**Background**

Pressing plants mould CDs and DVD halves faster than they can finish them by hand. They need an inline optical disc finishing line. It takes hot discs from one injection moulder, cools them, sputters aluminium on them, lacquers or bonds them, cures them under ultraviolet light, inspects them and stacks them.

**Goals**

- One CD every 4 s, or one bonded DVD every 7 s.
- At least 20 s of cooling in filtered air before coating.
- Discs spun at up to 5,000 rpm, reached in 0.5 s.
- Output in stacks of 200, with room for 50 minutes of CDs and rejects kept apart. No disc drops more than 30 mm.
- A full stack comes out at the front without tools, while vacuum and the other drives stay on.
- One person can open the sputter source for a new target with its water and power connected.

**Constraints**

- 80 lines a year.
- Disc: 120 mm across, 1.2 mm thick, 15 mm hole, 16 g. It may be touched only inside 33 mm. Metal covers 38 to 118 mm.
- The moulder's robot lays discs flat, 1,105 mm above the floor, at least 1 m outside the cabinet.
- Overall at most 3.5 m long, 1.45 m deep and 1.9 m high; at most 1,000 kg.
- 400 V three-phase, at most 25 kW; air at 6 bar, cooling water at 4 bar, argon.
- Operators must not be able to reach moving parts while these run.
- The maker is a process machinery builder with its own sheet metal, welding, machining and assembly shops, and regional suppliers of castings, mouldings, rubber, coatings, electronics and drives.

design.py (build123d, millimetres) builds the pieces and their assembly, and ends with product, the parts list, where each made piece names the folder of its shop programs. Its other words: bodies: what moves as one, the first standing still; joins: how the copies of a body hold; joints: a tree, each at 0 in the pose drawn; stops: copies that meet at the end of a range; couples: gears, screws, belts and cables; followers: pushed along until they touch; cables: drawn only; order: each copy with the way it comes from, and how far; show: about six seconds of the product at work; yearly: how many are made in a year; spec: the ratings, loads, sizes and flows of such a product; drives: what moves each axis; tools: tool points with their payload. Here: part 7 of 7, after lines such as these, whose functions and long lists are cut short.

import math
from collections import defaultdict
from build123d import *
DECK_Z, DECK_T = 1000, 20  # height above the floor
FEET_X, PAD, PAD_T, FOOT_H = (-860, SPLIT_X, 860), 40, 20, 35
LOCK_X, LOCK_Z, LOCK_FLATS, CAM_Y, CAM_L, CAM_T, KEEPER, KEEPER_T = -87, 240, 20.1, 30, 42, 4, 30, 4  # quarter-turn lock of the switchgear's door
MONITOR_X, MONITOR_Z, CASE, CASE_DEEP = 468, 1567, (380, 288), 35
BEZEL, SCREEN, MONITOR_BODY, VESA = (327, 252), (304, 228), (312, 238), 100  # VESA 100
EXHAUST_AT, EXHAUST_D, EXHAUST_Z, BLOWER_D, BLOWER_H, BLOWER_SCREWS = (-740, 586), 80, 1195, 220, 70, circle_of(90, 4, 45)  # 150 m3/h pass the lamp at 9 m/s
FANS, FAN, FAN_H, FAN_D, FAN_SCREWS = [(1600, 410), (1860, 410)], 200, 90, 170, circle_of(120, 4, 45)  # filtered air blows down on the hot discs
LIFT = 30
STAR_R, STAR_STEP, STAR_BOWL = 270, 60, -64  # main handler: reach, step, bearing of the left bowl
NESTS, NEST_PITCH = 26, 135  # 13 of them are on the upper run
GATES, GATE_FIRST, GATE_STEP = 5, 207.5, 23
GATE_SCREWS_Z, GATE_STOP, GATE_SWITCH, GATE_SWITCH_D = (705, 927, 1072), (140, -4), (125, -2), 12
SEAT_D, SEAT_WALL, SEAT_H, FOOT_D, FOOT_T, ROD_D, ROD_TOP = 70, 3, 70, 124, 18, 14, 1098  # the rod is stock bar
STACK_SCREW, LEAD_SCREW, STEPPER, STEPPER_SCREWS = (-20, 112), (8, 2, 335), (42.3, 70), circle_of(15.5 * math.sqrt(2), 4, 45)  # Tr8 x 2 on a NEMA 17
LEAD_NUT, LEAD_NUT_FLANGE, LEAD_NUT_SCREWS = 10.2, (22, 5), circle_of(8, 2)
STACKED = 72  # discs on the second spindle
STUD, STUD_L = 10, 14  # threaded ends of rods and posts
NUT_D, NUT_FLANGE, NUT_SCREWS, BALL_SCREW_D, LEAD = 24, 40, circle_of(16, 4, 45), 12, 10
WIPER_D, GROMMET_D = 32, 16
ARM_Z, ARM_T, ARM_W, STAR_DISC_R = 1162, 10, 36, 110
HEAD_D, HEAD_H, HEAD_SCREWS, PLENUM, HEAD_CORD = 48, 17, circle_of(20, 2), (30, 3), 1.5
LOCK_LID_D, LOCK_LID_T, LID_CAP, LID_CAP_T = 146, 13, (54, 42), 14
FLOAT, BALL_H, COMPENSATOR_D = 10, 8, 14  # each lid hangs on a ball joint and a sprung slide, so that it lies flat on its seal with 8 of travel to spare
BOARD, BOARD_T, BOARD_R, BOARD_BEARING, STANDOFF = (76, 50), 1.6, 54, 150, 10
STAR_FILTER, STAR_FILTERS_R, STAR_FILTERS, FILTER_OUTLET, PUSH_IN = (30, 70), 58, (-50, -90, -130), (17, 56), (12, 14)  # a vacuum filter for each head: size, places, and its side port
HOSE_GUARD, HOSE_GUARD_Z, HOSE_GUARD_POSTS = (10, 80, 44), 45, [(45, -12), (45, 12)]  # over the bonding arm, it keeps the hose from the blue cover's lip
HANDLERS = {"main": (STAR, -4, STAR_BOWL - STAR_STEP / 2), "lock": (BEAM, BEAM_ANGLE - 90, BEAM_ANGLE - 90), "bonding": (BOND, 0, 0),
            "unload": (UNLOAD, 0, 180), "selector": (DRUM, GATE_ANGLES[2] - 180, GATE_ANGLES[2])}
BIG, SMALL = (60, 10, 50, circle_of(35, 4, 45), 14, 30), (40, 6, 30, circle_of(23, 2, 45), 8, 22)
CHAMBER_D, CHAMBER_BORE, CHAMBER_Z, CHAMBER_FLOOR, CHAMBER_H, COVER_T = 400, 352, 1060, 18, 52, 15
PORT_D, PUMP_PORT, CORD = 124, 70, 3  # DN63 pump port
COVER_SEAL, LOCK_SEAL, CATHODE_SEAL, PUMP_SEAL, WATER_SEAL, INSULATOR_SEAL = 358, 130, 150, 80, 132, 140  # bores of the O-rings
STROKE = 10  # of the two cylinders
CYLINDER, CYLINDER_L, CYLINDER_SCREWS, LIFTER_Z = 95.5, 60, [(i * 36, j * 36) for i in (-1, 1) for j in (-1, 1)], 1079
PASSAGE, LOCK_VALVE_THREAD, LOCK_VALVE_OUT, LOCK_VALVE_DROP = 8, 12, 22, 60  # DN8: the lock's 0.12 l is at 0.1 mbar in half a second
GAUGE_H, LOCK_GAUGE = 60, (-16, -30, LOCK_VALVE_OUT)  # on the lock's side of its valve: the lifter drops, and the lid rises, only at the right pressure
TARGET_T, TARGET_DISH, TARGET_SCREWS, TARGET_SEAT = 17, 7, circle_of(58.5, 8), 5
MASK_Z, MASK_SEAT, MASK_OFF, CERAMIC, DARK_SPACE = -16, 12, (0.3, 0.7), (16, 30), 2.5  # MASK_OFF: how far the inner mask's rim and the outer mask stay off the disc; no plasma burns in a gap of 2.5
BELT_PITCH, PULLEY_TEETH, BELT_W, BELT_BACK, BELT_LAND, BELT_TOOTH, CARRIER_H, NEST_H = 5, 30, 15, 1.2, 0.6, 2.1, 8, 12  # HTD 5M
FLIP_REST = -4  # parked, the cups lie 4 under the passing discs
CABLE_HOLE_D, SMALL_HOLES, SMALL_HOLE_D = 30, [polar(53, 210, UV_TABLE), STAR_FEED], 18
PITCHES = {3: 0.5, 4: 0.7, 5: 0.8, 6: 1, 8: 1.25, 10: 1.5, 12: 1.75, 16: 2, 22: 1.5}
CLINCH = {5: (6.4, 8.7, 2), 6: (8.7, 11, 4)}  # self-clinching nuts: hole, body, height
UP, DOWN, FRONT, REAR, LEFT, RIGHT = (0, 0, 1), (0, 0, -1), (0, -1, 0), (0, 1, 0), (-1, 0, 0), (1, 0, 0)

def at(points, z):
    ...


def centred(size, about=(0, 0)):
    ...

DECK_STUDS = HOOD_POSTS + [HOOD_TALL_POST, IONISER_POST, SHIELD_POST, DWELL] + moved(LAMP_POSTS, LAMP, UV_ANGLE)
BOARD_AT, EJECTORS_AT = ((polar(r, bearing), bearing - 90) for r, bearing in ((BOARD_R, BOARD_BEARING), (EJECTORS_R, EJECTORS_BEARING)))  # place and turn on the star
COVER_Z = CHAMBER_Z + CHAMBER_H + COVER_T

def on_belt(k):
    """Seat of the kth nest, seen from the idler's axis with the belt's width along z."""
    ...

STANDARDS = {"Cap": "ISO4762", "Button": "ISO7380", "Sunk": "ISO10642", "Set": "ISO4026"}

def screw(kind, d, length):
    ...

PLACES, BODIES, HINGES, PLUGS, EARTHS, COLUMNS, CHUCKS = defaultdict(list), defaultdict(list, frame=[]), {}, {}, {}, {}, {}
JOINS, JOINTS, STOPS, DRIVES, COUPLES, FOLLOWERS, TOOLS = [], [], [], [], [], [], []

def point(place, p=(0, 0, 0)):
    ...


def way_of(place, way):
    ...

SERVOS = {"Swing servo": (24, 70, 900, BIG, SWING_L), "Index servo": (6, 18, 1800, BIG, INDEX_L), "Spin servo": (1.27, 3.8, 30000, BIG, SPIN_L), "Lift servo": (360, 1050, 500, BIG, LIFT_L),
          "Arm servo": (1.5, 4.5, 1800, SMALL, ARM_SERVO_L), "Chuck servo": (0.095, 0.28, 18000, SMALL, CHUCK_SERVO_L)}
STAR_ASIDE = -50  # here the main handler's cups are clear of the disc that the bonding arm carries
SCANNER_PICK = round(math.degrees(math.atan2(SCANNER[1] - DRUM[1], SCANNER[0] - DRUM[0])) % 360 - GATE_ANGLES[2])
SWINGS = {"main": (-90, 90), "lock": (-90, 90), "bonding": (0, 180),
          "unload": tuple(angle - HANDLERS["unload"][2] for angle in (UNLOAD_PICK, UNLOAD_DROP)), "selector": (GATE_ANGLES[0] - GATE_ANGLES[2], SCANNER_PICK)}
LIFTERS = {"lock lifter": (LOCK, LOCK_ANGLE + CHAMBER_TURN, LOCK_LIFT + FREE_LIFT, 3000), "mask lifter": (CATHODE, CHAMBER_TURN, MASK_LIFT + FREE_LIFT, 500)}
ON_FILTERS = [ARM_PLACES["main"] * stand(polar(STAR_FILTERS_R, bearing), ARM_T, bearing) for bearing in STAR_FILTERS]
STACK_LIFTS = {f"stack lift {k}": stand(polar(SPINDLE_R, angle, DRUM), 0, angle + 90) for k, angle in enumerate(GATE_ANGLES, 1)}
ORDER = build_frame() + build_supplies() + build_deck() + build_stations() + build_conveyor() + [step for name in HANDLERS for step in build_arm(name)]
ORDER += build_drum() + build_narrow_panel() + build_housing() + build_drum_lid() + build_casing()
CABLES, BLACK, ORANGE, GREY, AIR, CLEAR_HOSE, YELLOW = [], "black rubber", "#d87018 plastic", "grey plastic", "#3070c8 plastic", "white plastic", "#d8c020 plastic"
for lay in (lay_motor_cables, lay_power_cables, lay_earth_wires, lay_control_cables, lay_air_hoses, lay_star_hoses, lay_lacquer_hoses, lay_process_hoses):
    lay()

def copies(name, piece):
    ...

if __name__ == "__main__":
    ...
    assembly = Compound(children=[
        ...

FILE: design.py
        *copies("Sunk screw M6x20, thread lock", screw("Sunk", 6, 20)),  # Sunk screw M6x20, thread lock
        *copies("Sunk screw M8x20", screw("Sunk", 8, 20)),  # Sunk screw M8x20
        *copies("Sunk screw M8x35, thread lock", screw("Sunk", 8, 35)),  # Sunk screw M8x35, thread lock
    ])


def threads(d, points, way, depth, male=False, pitch=None):
    return [{"male": male, "d": d, "pitch": pitch or PITCHES[d], "from": list(p), "to": list(Vector(*p) + Vector(*way) * depth)} for p in points]


def made(material, finish, *names, **more):
    return {name: {"folder": name.lower().replace(" ", "_"), "material": material, "finish": finish, **more} for name in names}


def bought(what, material, parts, **more):
    """parts: name, finish and grams of each piece of the unit."""
    return {name: {"bought": what, "material": material, "finish": finish, "grams": grams, **more} for name, finish, grams in parts}


def servo_unit(name, what, grams):
    shaft = 65 if SERVOS[name][3] is BIG else 18
    return bought(what, "steel", [(name, "black paint", grams - shaft), (name + " shaft", "bright steel", shaft)])


WHITE, BLUE, TEAL, ALU, INOX = "#e4ece6 paint", "#151c6e paint", "#2b9aa8 clear plastic", "aluminium", "stainless steel"
AL6061, AL5052, S235, DC01, SS304, POM = "aluminium 6061-T6", "aluminium 5052-H32", "mild steel S235", "steel DC01", "stainless steel 304", "acetal (POM)"
ORIGIN = [(0, 0, 0)]
STUD_THREAD = threads(STUD, [(0, 0, -3)], DOWN, STUD_L - 3, True)
PANEL_THREAD = threads(22, ORIGIN, DOWN, 14, True)
PIECES = {
    **made(S235, "light grey paint", "Base rail", "Cross rail", "Leg", "Short leg", "Top side rail", "Top long rail", "Top end rail", "Top tie", "Plinth side rail", "Plinth long rail",
           "Plinth rear rail", "Foot pad", "Lock keeper", "Flap lug", "Wall cleat", "Tunnel leg", "Leg plate"),
    **made(S235, WHITE, "Lid tab", "Flap ear"),
    **made(S235, "dark grey paint", "Hinge lug", "Hinge ear"),
    **made("galvanised steel DX51D", "zinc steel", "Floor", "Rack plate", "Air panel", "Water panel"),
    **made(DC01, WHITE, "Plinth top", "Left panel", "Right panel", "Rear panel", "Left door", "Right door", "Plinth door", "Narrow panel", "Fascia", "Monitor case", "Left wall", "Right wall",
           "Rear wall", "Roof", "Tunnel", "Tunnel flange", "Tunnel step", "Tunnel lid", "Fan box", "Louvre wall", "Box end", "Box lid", "Supply plate"),
    **made(DC01, "dark grey paint", "Roof hatch"),
    **made(DC01, BLUE, "Blue cover", "Blue cover front"),
    **made("acrylic", TEAL, "Front pane", "Rear left pane", "Rear middle pane", "Rear right pane", "Side pane", "Tunnel pane", "Gate pane", "Gate grip", "Filler pane", "Hub shield"),
    **made("acrylic", "#2f5560 plastic", "Drum lid"),
    **made(SS304, INOX, "Drum base", "Drum band", "Gate ring", "Lid ring", "Drum post", "Kick strip", "Spindle seat", "Light guard", "Column", "Long column", "Spindle shaft", "Idler axle", "Lifter plate",
           "Idler spacer", "Bearing cap", "Clamp ring", "Stand pipe", "Drain pipe", "Stop tube", "Tank wall", "Tank floor"),
    **made("stainless steel 420", INOX, "Dial shaft"),  # hardened and ground for its lip seal
    **made(SS304, "black paint", "Drum shroud"),
    **made(SS304, "chrome", "Bowl wall", "Bowl top", "Bowl floor"),  # polished to a mirror, not plated
    **made(AL6061, "polished aluminium", "Splash ring"),
    **made(SS304, INOX, "Spindle rod", threads=STUD_THREAD),
    **made(AL6061, ALU, "Cover post", "Tall cover post", "Ioniser post", "Dwell post", "Hood post", threads=STUD_THREAD),
    **made(AL6061, ALU, "Spindle foot", threads=threads(STUD, [(0, 0, FOOT_T)], DOWN, FOOT_T + 5)),
    **made(AL6061, ALU, "Deck", threads=threads(STUD, at(DECK_STUDS, 0), UP, DECK_T)),
    **made(AL6061, ALU, "Gate bar", "Foot plate", "Carriage", "Hub", "Main arm", "Lock beam", "Short arm", "Selector arm", "Suction head", "Lock lid", "Spindle housing", "Spin chuck", "Lid cap",
           "Dosing arm", "UV table", "UV chuck", "Chamber post", "Chamber", "Chamber cover", "Dial", "Disc carrier", "Anode body", "Belt bed", "Flipper hub", "Flipper paddle"),
    **made("aluminium 1050-H14", ALU, "Target"),
    **made(AL5052, ALU, "Doser bracket", "Front cheek", "Rear cheek", "Conveyor stand", "Flipper bracket", "Hose guard", "Module base"),
    **made(AL5052, "black anodised aluminium", "Lamp hood"),
    **made(AL6061, "black anodised aluminium", "Light baffle", "Stack fork"),
    **made(AL6061, "black anodised aluminium", "Shield post", threads=STUD_THREAD),
    **made("hardened shaft steel", "bright steel", "Guide shaft", "Stack guide"),
    **made("copper", "copper", "Outer mask", "Inner mask", "Cooling plate"),
    **made(S235, "nickel", "Magnet yoke"),
    **made("PET", "white plastic", "Insulator"),
    **made("silicone", "black rubber", "Chuck pad"),
    **made(POM, "black plastic", "Cathode cap", "Nest", "Stack collar", "Screw steady", "Tank lid"),
    **made(POM, "#e0cc20 plastic", "Stack pin", threads=STUD_THREAD),
    **made(POM, "black plastic", "Stack pin foot", threads=threads(STUD, ORIGIN, UP, STUD_L + 2)),
    **made("FR4", "green plastic", "Valve board"),
    **servo_unit("Swing servo", "AC servo motor 400 W 1.27 N m with absolute encoder and planetary gearbox 20:1, 60 flange, keyed shaft", 2300),
    **servo_unit("Index servo", "AC servo motor 200 W 0.64 N m with absolute encoder and planetary gearbox 10:1, 60 flange", 1800),
    **servo_unit("Spin servo", "AC servo motor 400 W 1.27 N m 5000 rpm with absolute encoder, 60 flange, hollow shaft with O-ring at its tip and rotary union for vacuum", 1450),
    **servo_unit("Arm servo", "AC servo motor 50 W 0.16 N m with absolute encoder and planetary gearbox 10:1, 40 flange", 600),
    **servo_unit("Chuck servo", "AC servo motor 30 W 0.095 N m with encoder, 40 flange", 280),
    **bought(LIFT_UNIT := "AC servo motor 200 W 0.64 N m with absolute encoder, brake 1.3 N m and ball screw 12 x 10 on its shaft", "steel", [("Lift servo", "black paint", 1400), ("Ball screw", "bright steel", 110)]),
    **bought(LIFT_UNIT, "steel", [("Ball nut", "grey steel", 130)], threads=threads(4, at(NUT_SCREWS, 0), DOWN, 10)),
    **bought(STACK_UNIT := "closed-loop lead screw stepper motor NEMA 17 x 48, 0.55 N m, with built-in drive 24 V 1.5 A, bus and torque-off, Tr8 x 2, 335 long", "steel", [("Stack motor", "black paint", 440)],
             threads=threads(3, at(STEPPER_SCREWS, 0), UP, 6)),
    **bought(STACK_UNIT, "stainless steel", [("Lead screw", "black paint", 115)]),  # coated with PTFE, it runs dry
    **bought(STACK_UNIT, "brass", [("Lead nut", "brass", 16)], threads=threads(3, at(LEAD_NUT_SCREWS, 0), DOWN, LEAD_NUT_FLANGE[1])),
    **bought("linear ball bush 12 x 21 x 57, long, 657 N", "bearing steel", [("Stack bush", "ground steel", 80)]),
    **bought("slim crossed roller ring with one-piece rings, bore 25, 41 across, 8 wide, 3.8 kN", "bearing steel", [("Roller bearing outer ring", "ground steel", 36), ("Roller bearing inner ring", "ground steel", 14)]),
    **{f"{name} bearing {part} ring": {"bought": "BEARING " + number} for name, number in (("Spindle", "6005"), ("Idler", "6001")) for part in ("inner", "outer")},  # with rubber seals, 2RS
    **bought("linear ball bush 16 x 28 x 70, long, 1230 N", "bearing steel", [("Ball bush", "ground steel", 145)]),
    **bought("buffer ring 16 x 26 x 4, polyurethane", "rubber", [("Buffer ring", "black rubber", 2)]),
    **bought("clip-in plain bush 28 x 32 for a 20 plate, with wiper lip, plastic", "acetal", [("Wiper bush", "black plastic", 6)]),
    **{f"O-ring {bore}": {"bought": f"O-ring {bore} x {CORD} FKM", "material": "rubber FKM", "finish": "black rubber"} for bore in (PUMP_SEAL, LOCK_SEAL, WATER_SEAL, INSULATOR_SEAL, CATHODE_SEAL, COVER_SEAL)},
    "Head seal": {"bought": f"O-ring {PLENUM[0]} x {HEAD_CORD} FKM", "material": "rubber FKM", "finish": "black rubber"},
    "Washer M6": {"bought": "ISO7089 M6"},
    **bought("laminated shim 9 x 30 x 2, peels by 0.05", "stainless steel", [("Deck shim", INOX, 10)]),
    **bought("parallel key DIN 6885 A 8 x 7 x 18", "steel", [("Parallel key", "bright steel", 7)]),
    **bought("shaft circlip DIN 471 25 x 1.2, groove 23.9 x 1.3", "spring steel", [("Circlip", "blackened spring steel", 1.8)]),
    **{name: {"bought": f"flanged sleeve grommet for a {d} mm hole, {length} long", "material": "rubber", "finish": "black rubber"}
       for name, d, length in (("Arm grommet", GROMMET_D, ARM_T), ("Deck grommet", CABLE_HOLE_D, DECK_T), ("Table grommet", SMALL_HOLE_D, DECK_T))},
    **bought("friction ring 8 x 15 x 5, polyurethane 70 Shore A", "rubber", [("Friction ring", "black rubber", 0.8)]),
    **bought("pin 8 x 20, knurled over 12", "stainless steel", [("Gate pin", INOX, 8)]),
    **bought("hinge pin 5 x 25 with a head, knurled under it", "stainless steel", [("Hinge pin", INOX, 4)]),
    **bought("tubular earth lug 10 mm2, M6, tinned", "copper", [("Earth lug", "tin", 6)]),
    **bought("serrated lock washer M6", "spring steel", [("Lock washer", "zinc steel", 0.4)]),
    **bought("mains inlet plug for a panel, IEC 60309, five poles, 400 V 63 A", "pa6", [("Mains inlet", "red plastic", 650)]),
    **bought("rotary shaft seal 25 x 40 x 7, FKM, for vacuum", "rubber FKM", [("Shaft seal", "black rubber", 9)]),
    **bought("rod seal 20 x 28 x 5, FKM, for vacuum", "rubber FKM", [("Rod seal", "black rubber", 3)]),
    **bought(AIR_UNIT := f"compact air cylinder 80 x {STROKE} with end switches, inside thread M8, 6 bar", "aluminium", [("Lifter cylinder", ALU, 1100)]),
    **bought(AIR_UNIT, "stainless steel", [("Lifter rod", INOX, 200)], threads=threads(8, [(0, 0, LIFTER_Z - CHAMBER_Z)], DOWN, 18)),
    **bought(SLIDE := "level compensator M14 with a solid rod, 10 of stroke, spring 15 to 30 N, with a ball joint M8 that tilts 1 degree at most", "brass", [("Compensator", "nickel", 24)], threads=threads(COMPENSATOR_D, ORIGIN, UP, ARM_T, True, 1)),
    **bought(SLIDE, "stainless steel", [("Compensator rod", INOX, 28)], threads=threads(8, ORIGIN, DOWN, 6, True)),
    **bought("vacuum-tight solenoid shut-off valve DN2, normally closed, FKM seat, leaks under 1e-6 mbar l/s, 24 V 2 W, M5 with O-ring, for 4 mm hose", "stainless steel", [("Lid valve", INOX, 30)],
             threads=threads(5, ORIGIN, DOWN, 4, True)),
    **bought(CLAMP := "quarter-turn swing clamp M8 with cam lever, 1 kN", "stainless steel", [("Swing clamp", INOX, 170)], threads=threads(8, ORIGIN, DOWN, 7, True)),
    **bought(CLAMP, "stainless steel", [("Swing clamp arm", INOX, 70)]),
    **bought("stand-off insulator 16 x 30, aluminium nitride, M6 male and female, 3 kV", "ceramic", [("Ceramic post", "light grey ceramic", 26)],
             threads=threads(6, [(0, 0, TARGET_T - 2)], UP, 10, True) + threads(6, [(0, 0, -CERAMIC[1])], UP, 12)),
    **bought("turbomolecular pump DN63, 70 l/s, with drive electronics, 24 V 110 W", "aluminium", [("Turbo pump", INOX, 3800)]),
    **bought("scroll backing pump 15 m3/h, 400 V 550 W", "aluminium", [("Backing pump", "grey paint", 26000)]),
    **bought("Pirani vacuum gauge 24 V, M10 with O-ring", "stainless steel", [("Vacuum gauge", INOX, 120)], threads=threads(10, ORIGIN, DOWN, 8, True)),
    **bought("pump and vent valve DN8 for the lock, 24 V 8 W, M12 x 1 banjo with O-ring, KF16, gauge port M10", "stainless steel", [("Lock valve", INOX, 260)],
             threads=threads(LOCK_VALVE_THREAD, ORIGIN, DOWN, 8, True, 1) + threads(10, [LOCK_GAUGE], RIGHT, 10)),
    **bought("vent valve for the chamber, 24 V 2 W, M10 with O-ring", "stainless steel", [("Vent valve", INOX, 90)], threads=threads(10, ORIGIN, DOWN, 8, True)),
    **bought("insulating plastic union M10 with O-ring, for a cooling water hose", "acetal", [("Cathode union", "white plastic", 8)], threads=threads(10, ORIGIN, DOWN, 8, True)),
    **bought("screw-in power terminal M10 with O-ring and touch-proof shroud, 1000 V 25 A", "brass", [("Cathode terminal", "black plastic", 40)], threads=threads(10, ORIGIN, DOWN, 8, True)),
    **bought("ring magnet 128 x 110 x 15, NdFeB, sealed in epoxy", "steel", [("Outer magnet", "black paint", 380)]),
    **bought("ring magnet 50 x 20 x 15, NdFeB, sealed in epoxy", "steel", [("Inner magnet", "black paint", 185)]),
    **bought("counterbalance torque hinge 12 N m (spring 7 when shut, friction 5) with a stop at 100 degrees", "stainless steel", [("Cathode hinge base", INOX, 240), ("Cathode hinge leaf", INOX, 220)]),
    **bought(CUP := "vacuum suction cup 8 mm, silicone, 1.5 of give, on an M5 male stem, 1.7 N", "silicone", [("Suction cup", "black rubber", 0.3)]),
    **bought(CUP, "brass", [("Cup stem", "nickel", 1.7)], threads=threads(5, ORIGIN, UP, 4.5, True)),
    **bought("miniature round-body tube connector M5 with sealing ring, for 4 mm hose", "brass", [("Hose fitting", "nickel", 3)], threads=threads(5, ORIGIN, DOWN, 4, True)),
    **bought("push-in fitting M5 with sealing ring and inside hexagon, for 6 mm hose", "pa6", [("Push-in fitting", "black plastic", 4)], threads=threads(5, ORIGIN, DOWN, 4, True)),
    **bought("vacuum filter 30 x 70, 30 um, ports M5, on an M8 stud", "pa6", [("Vacuum filter", "white plastic", 35)],
             threads=threads(8, ORIGIN, DOWN, 9, True) + threads(5, [(0, 0, STAR_FILTER[1])], DOWN, 6) + threads(5, [(FILTER_OUTLET[0], 0, FILTER_OUTLET[1])], LEFT, 6)),
    **bought("dosing needle M5 with anti-drip check valve and hose connector", "stainless steel", [("Dosing needle", INOX, 10)], threads=threads(5, ORIGIN, DOWN, 9, True)),
    **bought("flanged timing pulley HTD 5M, 30 teeth, 15 mm belt, bored for two ball bearings 28 x 8", "aluminium 6061", [("Idler", ALU, 65)]),
    **bought("timing pulley HTD 5M, 30 teeth, 15 mm belt, bore 14", "aluminium 6061", [("Drive pulley", ALU, 95)], threads=threads(5, [(0, -7, 4)], FRONT, 9.5)),
    **bought("timing belt HTD 5M, 5 mm pitch, 15 wide, endless, 3510 long, with 26 welded carriers", "rubber", [("Conveyor belt", "black rubber", 260)], flexible=True,
             threads=[t for k in range(NESTS) for t in threads(4, [point(on_belt(k))], way_of(on_belt(k), DOWN), CARRIER_H - 0.5)]),
    **bought("UV curing lamp head 2 kW with reflector, shutter, light-trap air inlets and exhaust spigot 80", "aluminium", [("UV lamp", ALU, 2400)]),
    **bought("centrifugal exhaust blower 230 V 90 W, 250 m3/h, spigots 80, with air flow switch", "steel", [("Lamp blower", "zinc steel", 2600)], threads=threads(6, at(BLOWER_SCREWS, 0), DOWN, 12)),
    **bought("filter fan 200 x 200 with HEPA H13 filter, 24 V 12 W", "abs", [("Tunnel fan", "light grey plastic", 1100)], threads=threads(5, at(FAN_SCREWS, 0), UP, 12)),
    **bought("inline disc inspection head with line camera, 24 V 12 W", "aluminium", [("Scanner", "black paint", 600)]),
    **bought("coded RFID safety switch M12 x 1, two channels, PL e, 8 mm range, with loop-through plug, 24 V", "stainless steel", [("Gate switch", INOX, 25)],
             threads=threads(GATE_SWITCH_D, ORIGIN, DOWN, 4, True, 1)),
    **bought("coded RFID safety switch 36 x 26 x 13, two channels, PL e, 8 mm range, 24 V", "pa6", [("Guard switch", "black plastic", 20)]),
    **bought("coded RFID actuator 36 x 26 x 13", "pa6", [("Guard actuator", "black plastic", 14)]),
    **bought("ioniser bar 24 V 5 W", "aluminium", [("Ioniser bar", ALU, 300)]),
    **bought("manifold of three vacuum ejectors with valves and vacuum switches, 24 V 1 W each", "aluminium", [("Ejector block", "light grey plastic", 180)]),
    **{name: bought(f"hexagon standoff M3 x {length}, male and female", "brass", [(name, "nickel", grams)], threads=threads(3, ORIGIN, DOWN, 6, True) + threads(3, [(0, 0, length)], DOWN, 7))[name]
       for name, length, grams in (("Standoff", STANDOFF, 2), ("Long standoff", HOSE_GUARD_Z, 10))},
    **bought("three-axis servo amplifier 400 V, 3 x 6 A peak, with brake outputs and safe torque off for each axis", "aluminium", [("Servo amplifier", "dark grey plastic", 3200)]),
    **bought("mounting rail EN 60715 35 x 7.5", "steel", [("Mounting rail", "zinc steel", 250)]),
    **bought("mounting rail EN 60715 35 x 7.5, 104 long", "steel", [("Short rail", "zinc steel", 35)]),
    **{name: bought(what, "pa6", [(name, "light grey plastic", grams)])[name] for name, what, grams in (
        ("Terminal block", "terminal block 5 x 10 mm2 with earth bar", 250), ("Contactor", "contactor 400 V 50 A, coil 24 V", 900),
        ("Control breaker", "circuit breaker, three poles and neutral, 400 V 10 A", 380),
        *[(name + " breaker", f"circuit breaker, three poles, 400 V {amps} A", 380) for name, amps in (("Main", 40), ("Drive", 16), ("Sputter", 20), ("Lamp", 10))],
        ("Safety relay", "two-channel safety relay 24 V with eight inputs, two stop zones and an output for the moulder", 250), ("Control supply", "power supply 400 V to 24 V 30 A", 1500), ("Line PLC", "PLC 24 V with motion bus and I/O", 800),
        ("Sputter PLC", "PLC 24 V with analogue I/O", 600), ("Pump starter", "motor starter 400 V with overload relay, set to 1.5 A, input 24 V", 220),
        ("Fuse module", "electronic fuse module 24 V, four channels of 2 to 10 A", 150))},
    **bought("DC sputter power supply 8 kW, 400 V in, 400 to 1000 V out, discharges its output when off, 19 inch, with its own cooling fans", "steel", [("Sputter supply", "grey paint", 28000)]),
    **bought("UV lamp ballast 2 kW, 400 V, with its own cooling fan", "steel", [("Lamp ballast", "grey paint", 14000)]),
    **{name: bought(what, material, [(name, finish, grams)])[name] for name, what, material, finish, grams in (
        ("Dosing pump", "stepper-driven metering pump for UV lacquer, 0.1 to 5 ml a shot, with suck-back, 24 V 15 W", "stainless steel", INOX, 1300),
        ("Lacquer filter", "filter housing 60 x 150 with a 1 um cartridge", "stainless steel", INOX, 700),
        ("Degasser", "membrane degasser for resin, 100 ml/min, with its own vacuum pump, 24 V 12 W", "aluminium", "grey paint", 1100),
        ("Mist extractor", "mist extractor 30 m3/h with coalescing and carbon filter, two inlets 20, 24 V 30 W", "steel", "grey paint", 3800),
        ("Air service unit", "filter regulator 6 bar with gauge, pressure switch and solenoid dump valve, 24 V 2 W", "aluminium", "grey plastic", 650),
        ("Air distributor", "distributor block with one inlet and four outlets", "aluminium", ALU, 160),
        ("Pressure regulator", "precision pressure regulator 0.2 to 2 bar with return flow, set to 1", "aluminium", "black plastic", 160),
        ("Lifter valve", "solenoid valve 5/2 with silencers, 24 V 1 W", "aluminium", "grey plastic", 170),
        ("Ejector terminal", "manifold of ten compact vacuum ejectors with valves and vacuum switches, 24 V 12 W", "aluminium", "light grey plastic", 1100),
        ("Water valve", "solenoid valve 2/2 for water, DN10, normally closed, 24 V 6 W", "brass", "brass", 480),
        ("Flow switch", "flow and temperature switch for water, 2 to 16 l/min, 24 V 1 W", "stainless steel", INOX, 320),
        ("Argon controller", "mass flow controller for argon, 100 sccm, with shut-off valve, 24 V 4 W", "stainless steel", INOX, 600))},
    **bought("ultrasonic level sensor M12 x 1, 20 to 300 mm, 24 V 1 W", "stainless steel", [("Level sensor", INOX, 30)], threads=threads(12, ORIGIN, DOWN, 9.6, True, 1)),
    **bought("filter fan unit 1170 x 570 with HEPA H14 filter, 230 V 150 W", "aluminium", [("Filter fan unit", ALU, 24000)]),
    **bought(PANEL_PC := "15 inch touch panel PC 24 V 40 W, VESA 100", "aluminium", [("Monitor", "black plastic", 3400)], threads=threads(4, at(centred((VESA, VESA)), -CASE_DEEP), UP, 10)),
    **bought(PANEL_PC, "glass", [("Monitor screen", "#f4f4ff plastic", 140)]),
    **bought(STOP := "mushroom stop switch with yellow collar, 22 mm hole, two NC contacts", "pa6", [("Stop button", "#d8a020 plastic", 45)], threads=PANEL_THREAD),
    **bought(STOP, "pa6", [("Stop button head", "#8c1410 plastic", 12)]),
    **bought(DOUBLE := "double push button 22 mm with pilot lamp, 24 V", "pa6", [("Double button", "light grey plastic", 45)], threads=PANEL_THREAD),
    **bought(DOUBLE, "pa6", [("Start key", "#1e6a40 plastic", 2), ("Halt key", "#b02030 plastic", 2)]),
    **bought(BEACON := "signal tower 70 mm with red lamp and sounder, 24 V 3 W", "pc", [("Beacon base", "black plastic", 110)], threads=PANEL_THREAD),
    **bought(BEACON, "pc", [("Beacon lamp", "#c00c14 plastic", 70), ("Beacon sounder", "black plastic", 110)]),
    **bought("rotary main switch, three poles, 400 V 63 A", "pa6", [("Main switch", "red plastic", 220)], threads=PANEL_THREAD),
    **bought("round signal socket for a 22 mm hole, twelve poles, 24 V", "pa6", [("Moulder socket", "black plastic", 30)], threads=PANEL_THREAD),
    **bought("panel nut M22 x 1.5", "pa6", [("Panel nut", "grey plastic", 4)], threads=threads(22, ORIGIN, UP, 6)),
    **bought("cable gland M40, nylon, with an insert for four hoses", "pa6", [("Cable gland", "grey plastic", 50)], threads=threads(40, ORIGIN, DOWN, 14, True, 1.5)),
    **bought("elbow gland M40, nylon, for corrugated conduit 40", "pa6", [("Conduit elbow", "black plastic", 80)], threads=threads(40, ORIGIN, DOWN, 14, True, 1.5)),
    **bought("straight gland M40, nylon, for corrugated conduit 40", "pa6", [("Conduit gland", "black plastic", 50)], threads=threads(40, ORIGIN, DOWN, 14, True, 1.5)),
    **bought("lock nut M40 x 1.5, nylon", "pa6", [("Gland nut", "grey plastic", 10)], threads=threads(40, ORIGIN, UP, 7, False, 1.5)),
    **bought("rigid steel machine foot M16, 80 across, 15 kN", "zinc steel", [("Levelling foot", "zinc steel", 680)], threads=threads(16, [(0, 0, FOOT_H)], UP, 100, True)),
    **bought("pot magnet 25 x 20 with M6 stud, 40 N", "steel", [("Door magnet", "zinc steel", 70)], threads=threads(6, ORIGIN, DOWN, 8, True)),
    **bought("snap-in recessed pull 95 x 40", "abs", [("Door pull", "black plastic", 14)]),
    **bought("snap-in recessed pull 76 x 40", "abs", [("Flap pull", "black plastic", 11)]),
    **bought(QUARTER_TURN := "quarter-turn lock with a key-locked wing handle, cut-out 22.5 x 20.1, 30 deep", "zinc", [("Door lock", "black paint", 45)], threads=PANEL_THREAD),
    **bought(QUARTER_TURN, "zinc", [("Door lock wing", "black paint", 90)], threads=threads(6, [(0, 0, -CAM_Y - CAM_T)], UP, 12)),
    **bought("cam 42 for a quarter-turn lock, square 8", "steel", [("Door lock cam", "zinc steel", 26)]),
    **bought("safety star knob 40 with M6 x 10 stud, which turns only with its key", "pa6", [("Lid knob", "black plastic", 22)], threads=threads(6, ORIGIN, DOWN, 10, True)),
    **bought("mushroom knob 25 x 34, M6", "pa6", [("Hatch knob", "dark grey plastic", 12)], threads=threads(6, ORIGIN, UP, 12)),
    **bought("cable tie mount with M5 insert", "pa6", [("Cable mount", "black plastic", 5)], threads=threads(5, ORIGIN, UP, 9)),
    **bought("optical disc 120 x 1.2", "pc", [("Disc", "chrome", 16)], prop=True),
    **bought(f"stack of {STACKED} optical discs", "pc", [("Disc stack", "dark grey plastic", 16 * STACKED)], prop=True),
    **{f"Clinch nut M{d}": {"bought": f"CLINCH M{d}"} for d in CLINCH},
    **{f"Nut M{d}": {"bought": f"ISO4032 M{d}"} for d in (5, 16)},
    **{name: {"bought": "ISO2338 " + name.split()[1]} for name in PLACES if name.startswith("Dowel")},
    **{name: {"bought": f"{STANDARDS[name.split()[0]]} {name.split()[2].rstrip(',')}"} for name in PLACES if " screw M" in name},
}

# One cycle: every handler goes to its pick-up place and dips, the main, unload and selector handlers swing over, and all dip again. The lock's lid is down whenever its lifter is.
# The lock handler has two levels: at SHUT one lid seals the lock and the other is clear of the nests, so that the belt can step; at the full dip the cups reach the nest.
DIP, RISE = ({name + " lift": z for name in HANDLERS} for z in (-LIFT, 0))
SHUT = COVER_Z - (ARM_Z - LOCK_LID_T) - 1
SEALED, LOWERED = ({name: rise * up for name, (_, _, rise, _) in LIFTERS.items()} for up in (1, 0))


def stacks(z):
    return {name: z for name in STACK_LIFTS if name != "stack lift 4"}


SHOW = [
    {"move": {**SEALED, **stacks(12), "lock swing": 90, "selector swing": SCANNER_PICK, "uv table": 180, "flipper": 180}, "seconds": 0.7},
    {"move": {**stacks(16), "main swing": STAR_STEP / 2}, "seconds": 0.3},
    {"move": DIP, "seconds": 0.25}, {"move": {**RISE, "lock lift": SHUT, **LOWERED}, "seconds": 0.25},
    {"move": {**stacks(36), "main swing": -STAR_STEP / 2, "selector swing": -GATE_STEP, "dial": -360, "flipper": FLIP_REST, "unload swing": SWINGS["unload"][1],
              "conveyor": 360 * NEST_PITCH / (BELT_PITCH * PULLEY_TEETH)}, "seconds": 1},
    {"move": {**DIP, **SEALED}, "seconds": 0.25}, {"move": RISE, "seconds": 0.25},
    {"move": {**stacks(50), "main swing": STAR_ASIDE, "bonding swing": 90, "unload swing": 0, "lock swing": -90}, "seconds": 0.7},
    {"move": {**stacks(60), "left doser": 17, "right doser": 17, "selector swing": 0, "uv table": 0}, "seconds": 0.5},
    {"move": {**stacks(80), "left spin": 1440, "right spin": 1440, "scanner": 720, "uv chuck 1": 360, "uv chuck 2": 360}, "seconds": 1, "steady": True},
    {"move": {**stacks(90), "left doser": 0, "right doser": 0}, "seconds": 0.5},
    {"move": {**stacks(104), "bonding swing": 180}, "seconds": 0.7},
    {"move": {"gate 4": 70}, "seconds": 0.7},  # all else stands still
]

WATER_IN, WATER_OUT = (point(place, (0, 0, 30)) for place in PLACES["Cathode union"])

product = {
    "name": "Optical disc replication line with robot handlers",
    "yearly": 80,
    "pieces": PIECES,
    "bodies": BODIES,
    "joins": JOINS,
    "joints": JOINTS,
    "stops": STOPS,
    "couples": COUPLES,
    "followers": FOLLOWERS,
    "drives": DRIVES,
    "tools": TOOLS,
    # 400 V three-phase, 10 mm2 up to the branch breakers: mains inlet, main switch, terminal block, main breaker 40 A. The control breaker, 10 A with neutral, feeds the filter fan and the lamp's blower (230 V),
    # the control supply, and each backing pump through its motor starter (1.5 A overload).
    # Two contactors in series feed the drive breaker, 16 A (amplifiers), the sputter breaker, 20 A (sputter supply, and from it the cathode), and the lamp breaker, 10 A (ballast, and from it the lamp).
    # 24 V, 30 A, through the fuse module: safety relay 2 A, line PLC 10 A, sputter PLC 8 A, drives 10 A (the amplifiers' logic and brakes, and the stack motors);
    # through the PLCs' leads the sensors, valves, lamps, tunnel fans, turbo pump, lacquer pumps and panel PC.
    # Motors: seven three-axis amplifiers (3 x 6 A peak, the 400 W motors take 4.5 A); each of the 21 servos has one orange hybrid cable for phases, encoder and, on the five lifts, the 24 V brake.
    # The five stack motors have their own drives; one grey cable loops 24 V, bus and torque-off from the last amplifier through them, and together they draw 2 A.
    # Earth, green: from the earth bar to studs on the rack (and so the frame), deck, supply plate and three doors; the housing through the fan's lead. The chamber has a return to the sputter supply.
    # Stop circuit, yellow, two channels: the stop button, either vented door, the narrow flap and the cathode's switch drop both contactors, and with them all torque, the lamp and the 1000 V.
    # An open gate brakes every servo but the dial's, and takes their torque and the stack motors', so that a spindle can be changed while vacuum and fans stay on. The switchgear's door and the tunnel's lid need a key, the other covers a tool.
    # The moulder's socket carries the line PLC's handshake, and the two stop channels each way.
    # Line PLC, grey: motion bus, the link to the sputter PLC, panel PC, double button, beacon, scanner, ioniser, two dosing pumps, degasser, mist extractor, two level sensors, tunnel fans (in the conduit),
    # the blower's flow switch (no air, no lamp), air service unit, ejector terminal, the valve board, which drives the star's three ejectors, and their vacuum switches.
    # Sputter PLC, grey: the vacuum gauges of chamber and lock, lock valve, vent valve, the two lid valves (shut from before the lock is pumped until it is vented), the lifters' valves and end switches, turbo pump,
    # pump starters, water valve, flow switch, argon controller, and the sputter supply's enable.
    # Blue hoses carry air and vacuum from the air panel to grippers, chucks and lifters, white ones lacquer and argon, black ones water.
    "cables": CABLES,
    "order": ORDER,
    "show": SHOW,
    "spec": {"grams": 900000, "volts": 400, "watts": 20000,
             "flows": [{"of": "water", "bar": 4, "in": WATER_IN, "out": WATER_OUT, "bore": 5}]},
}
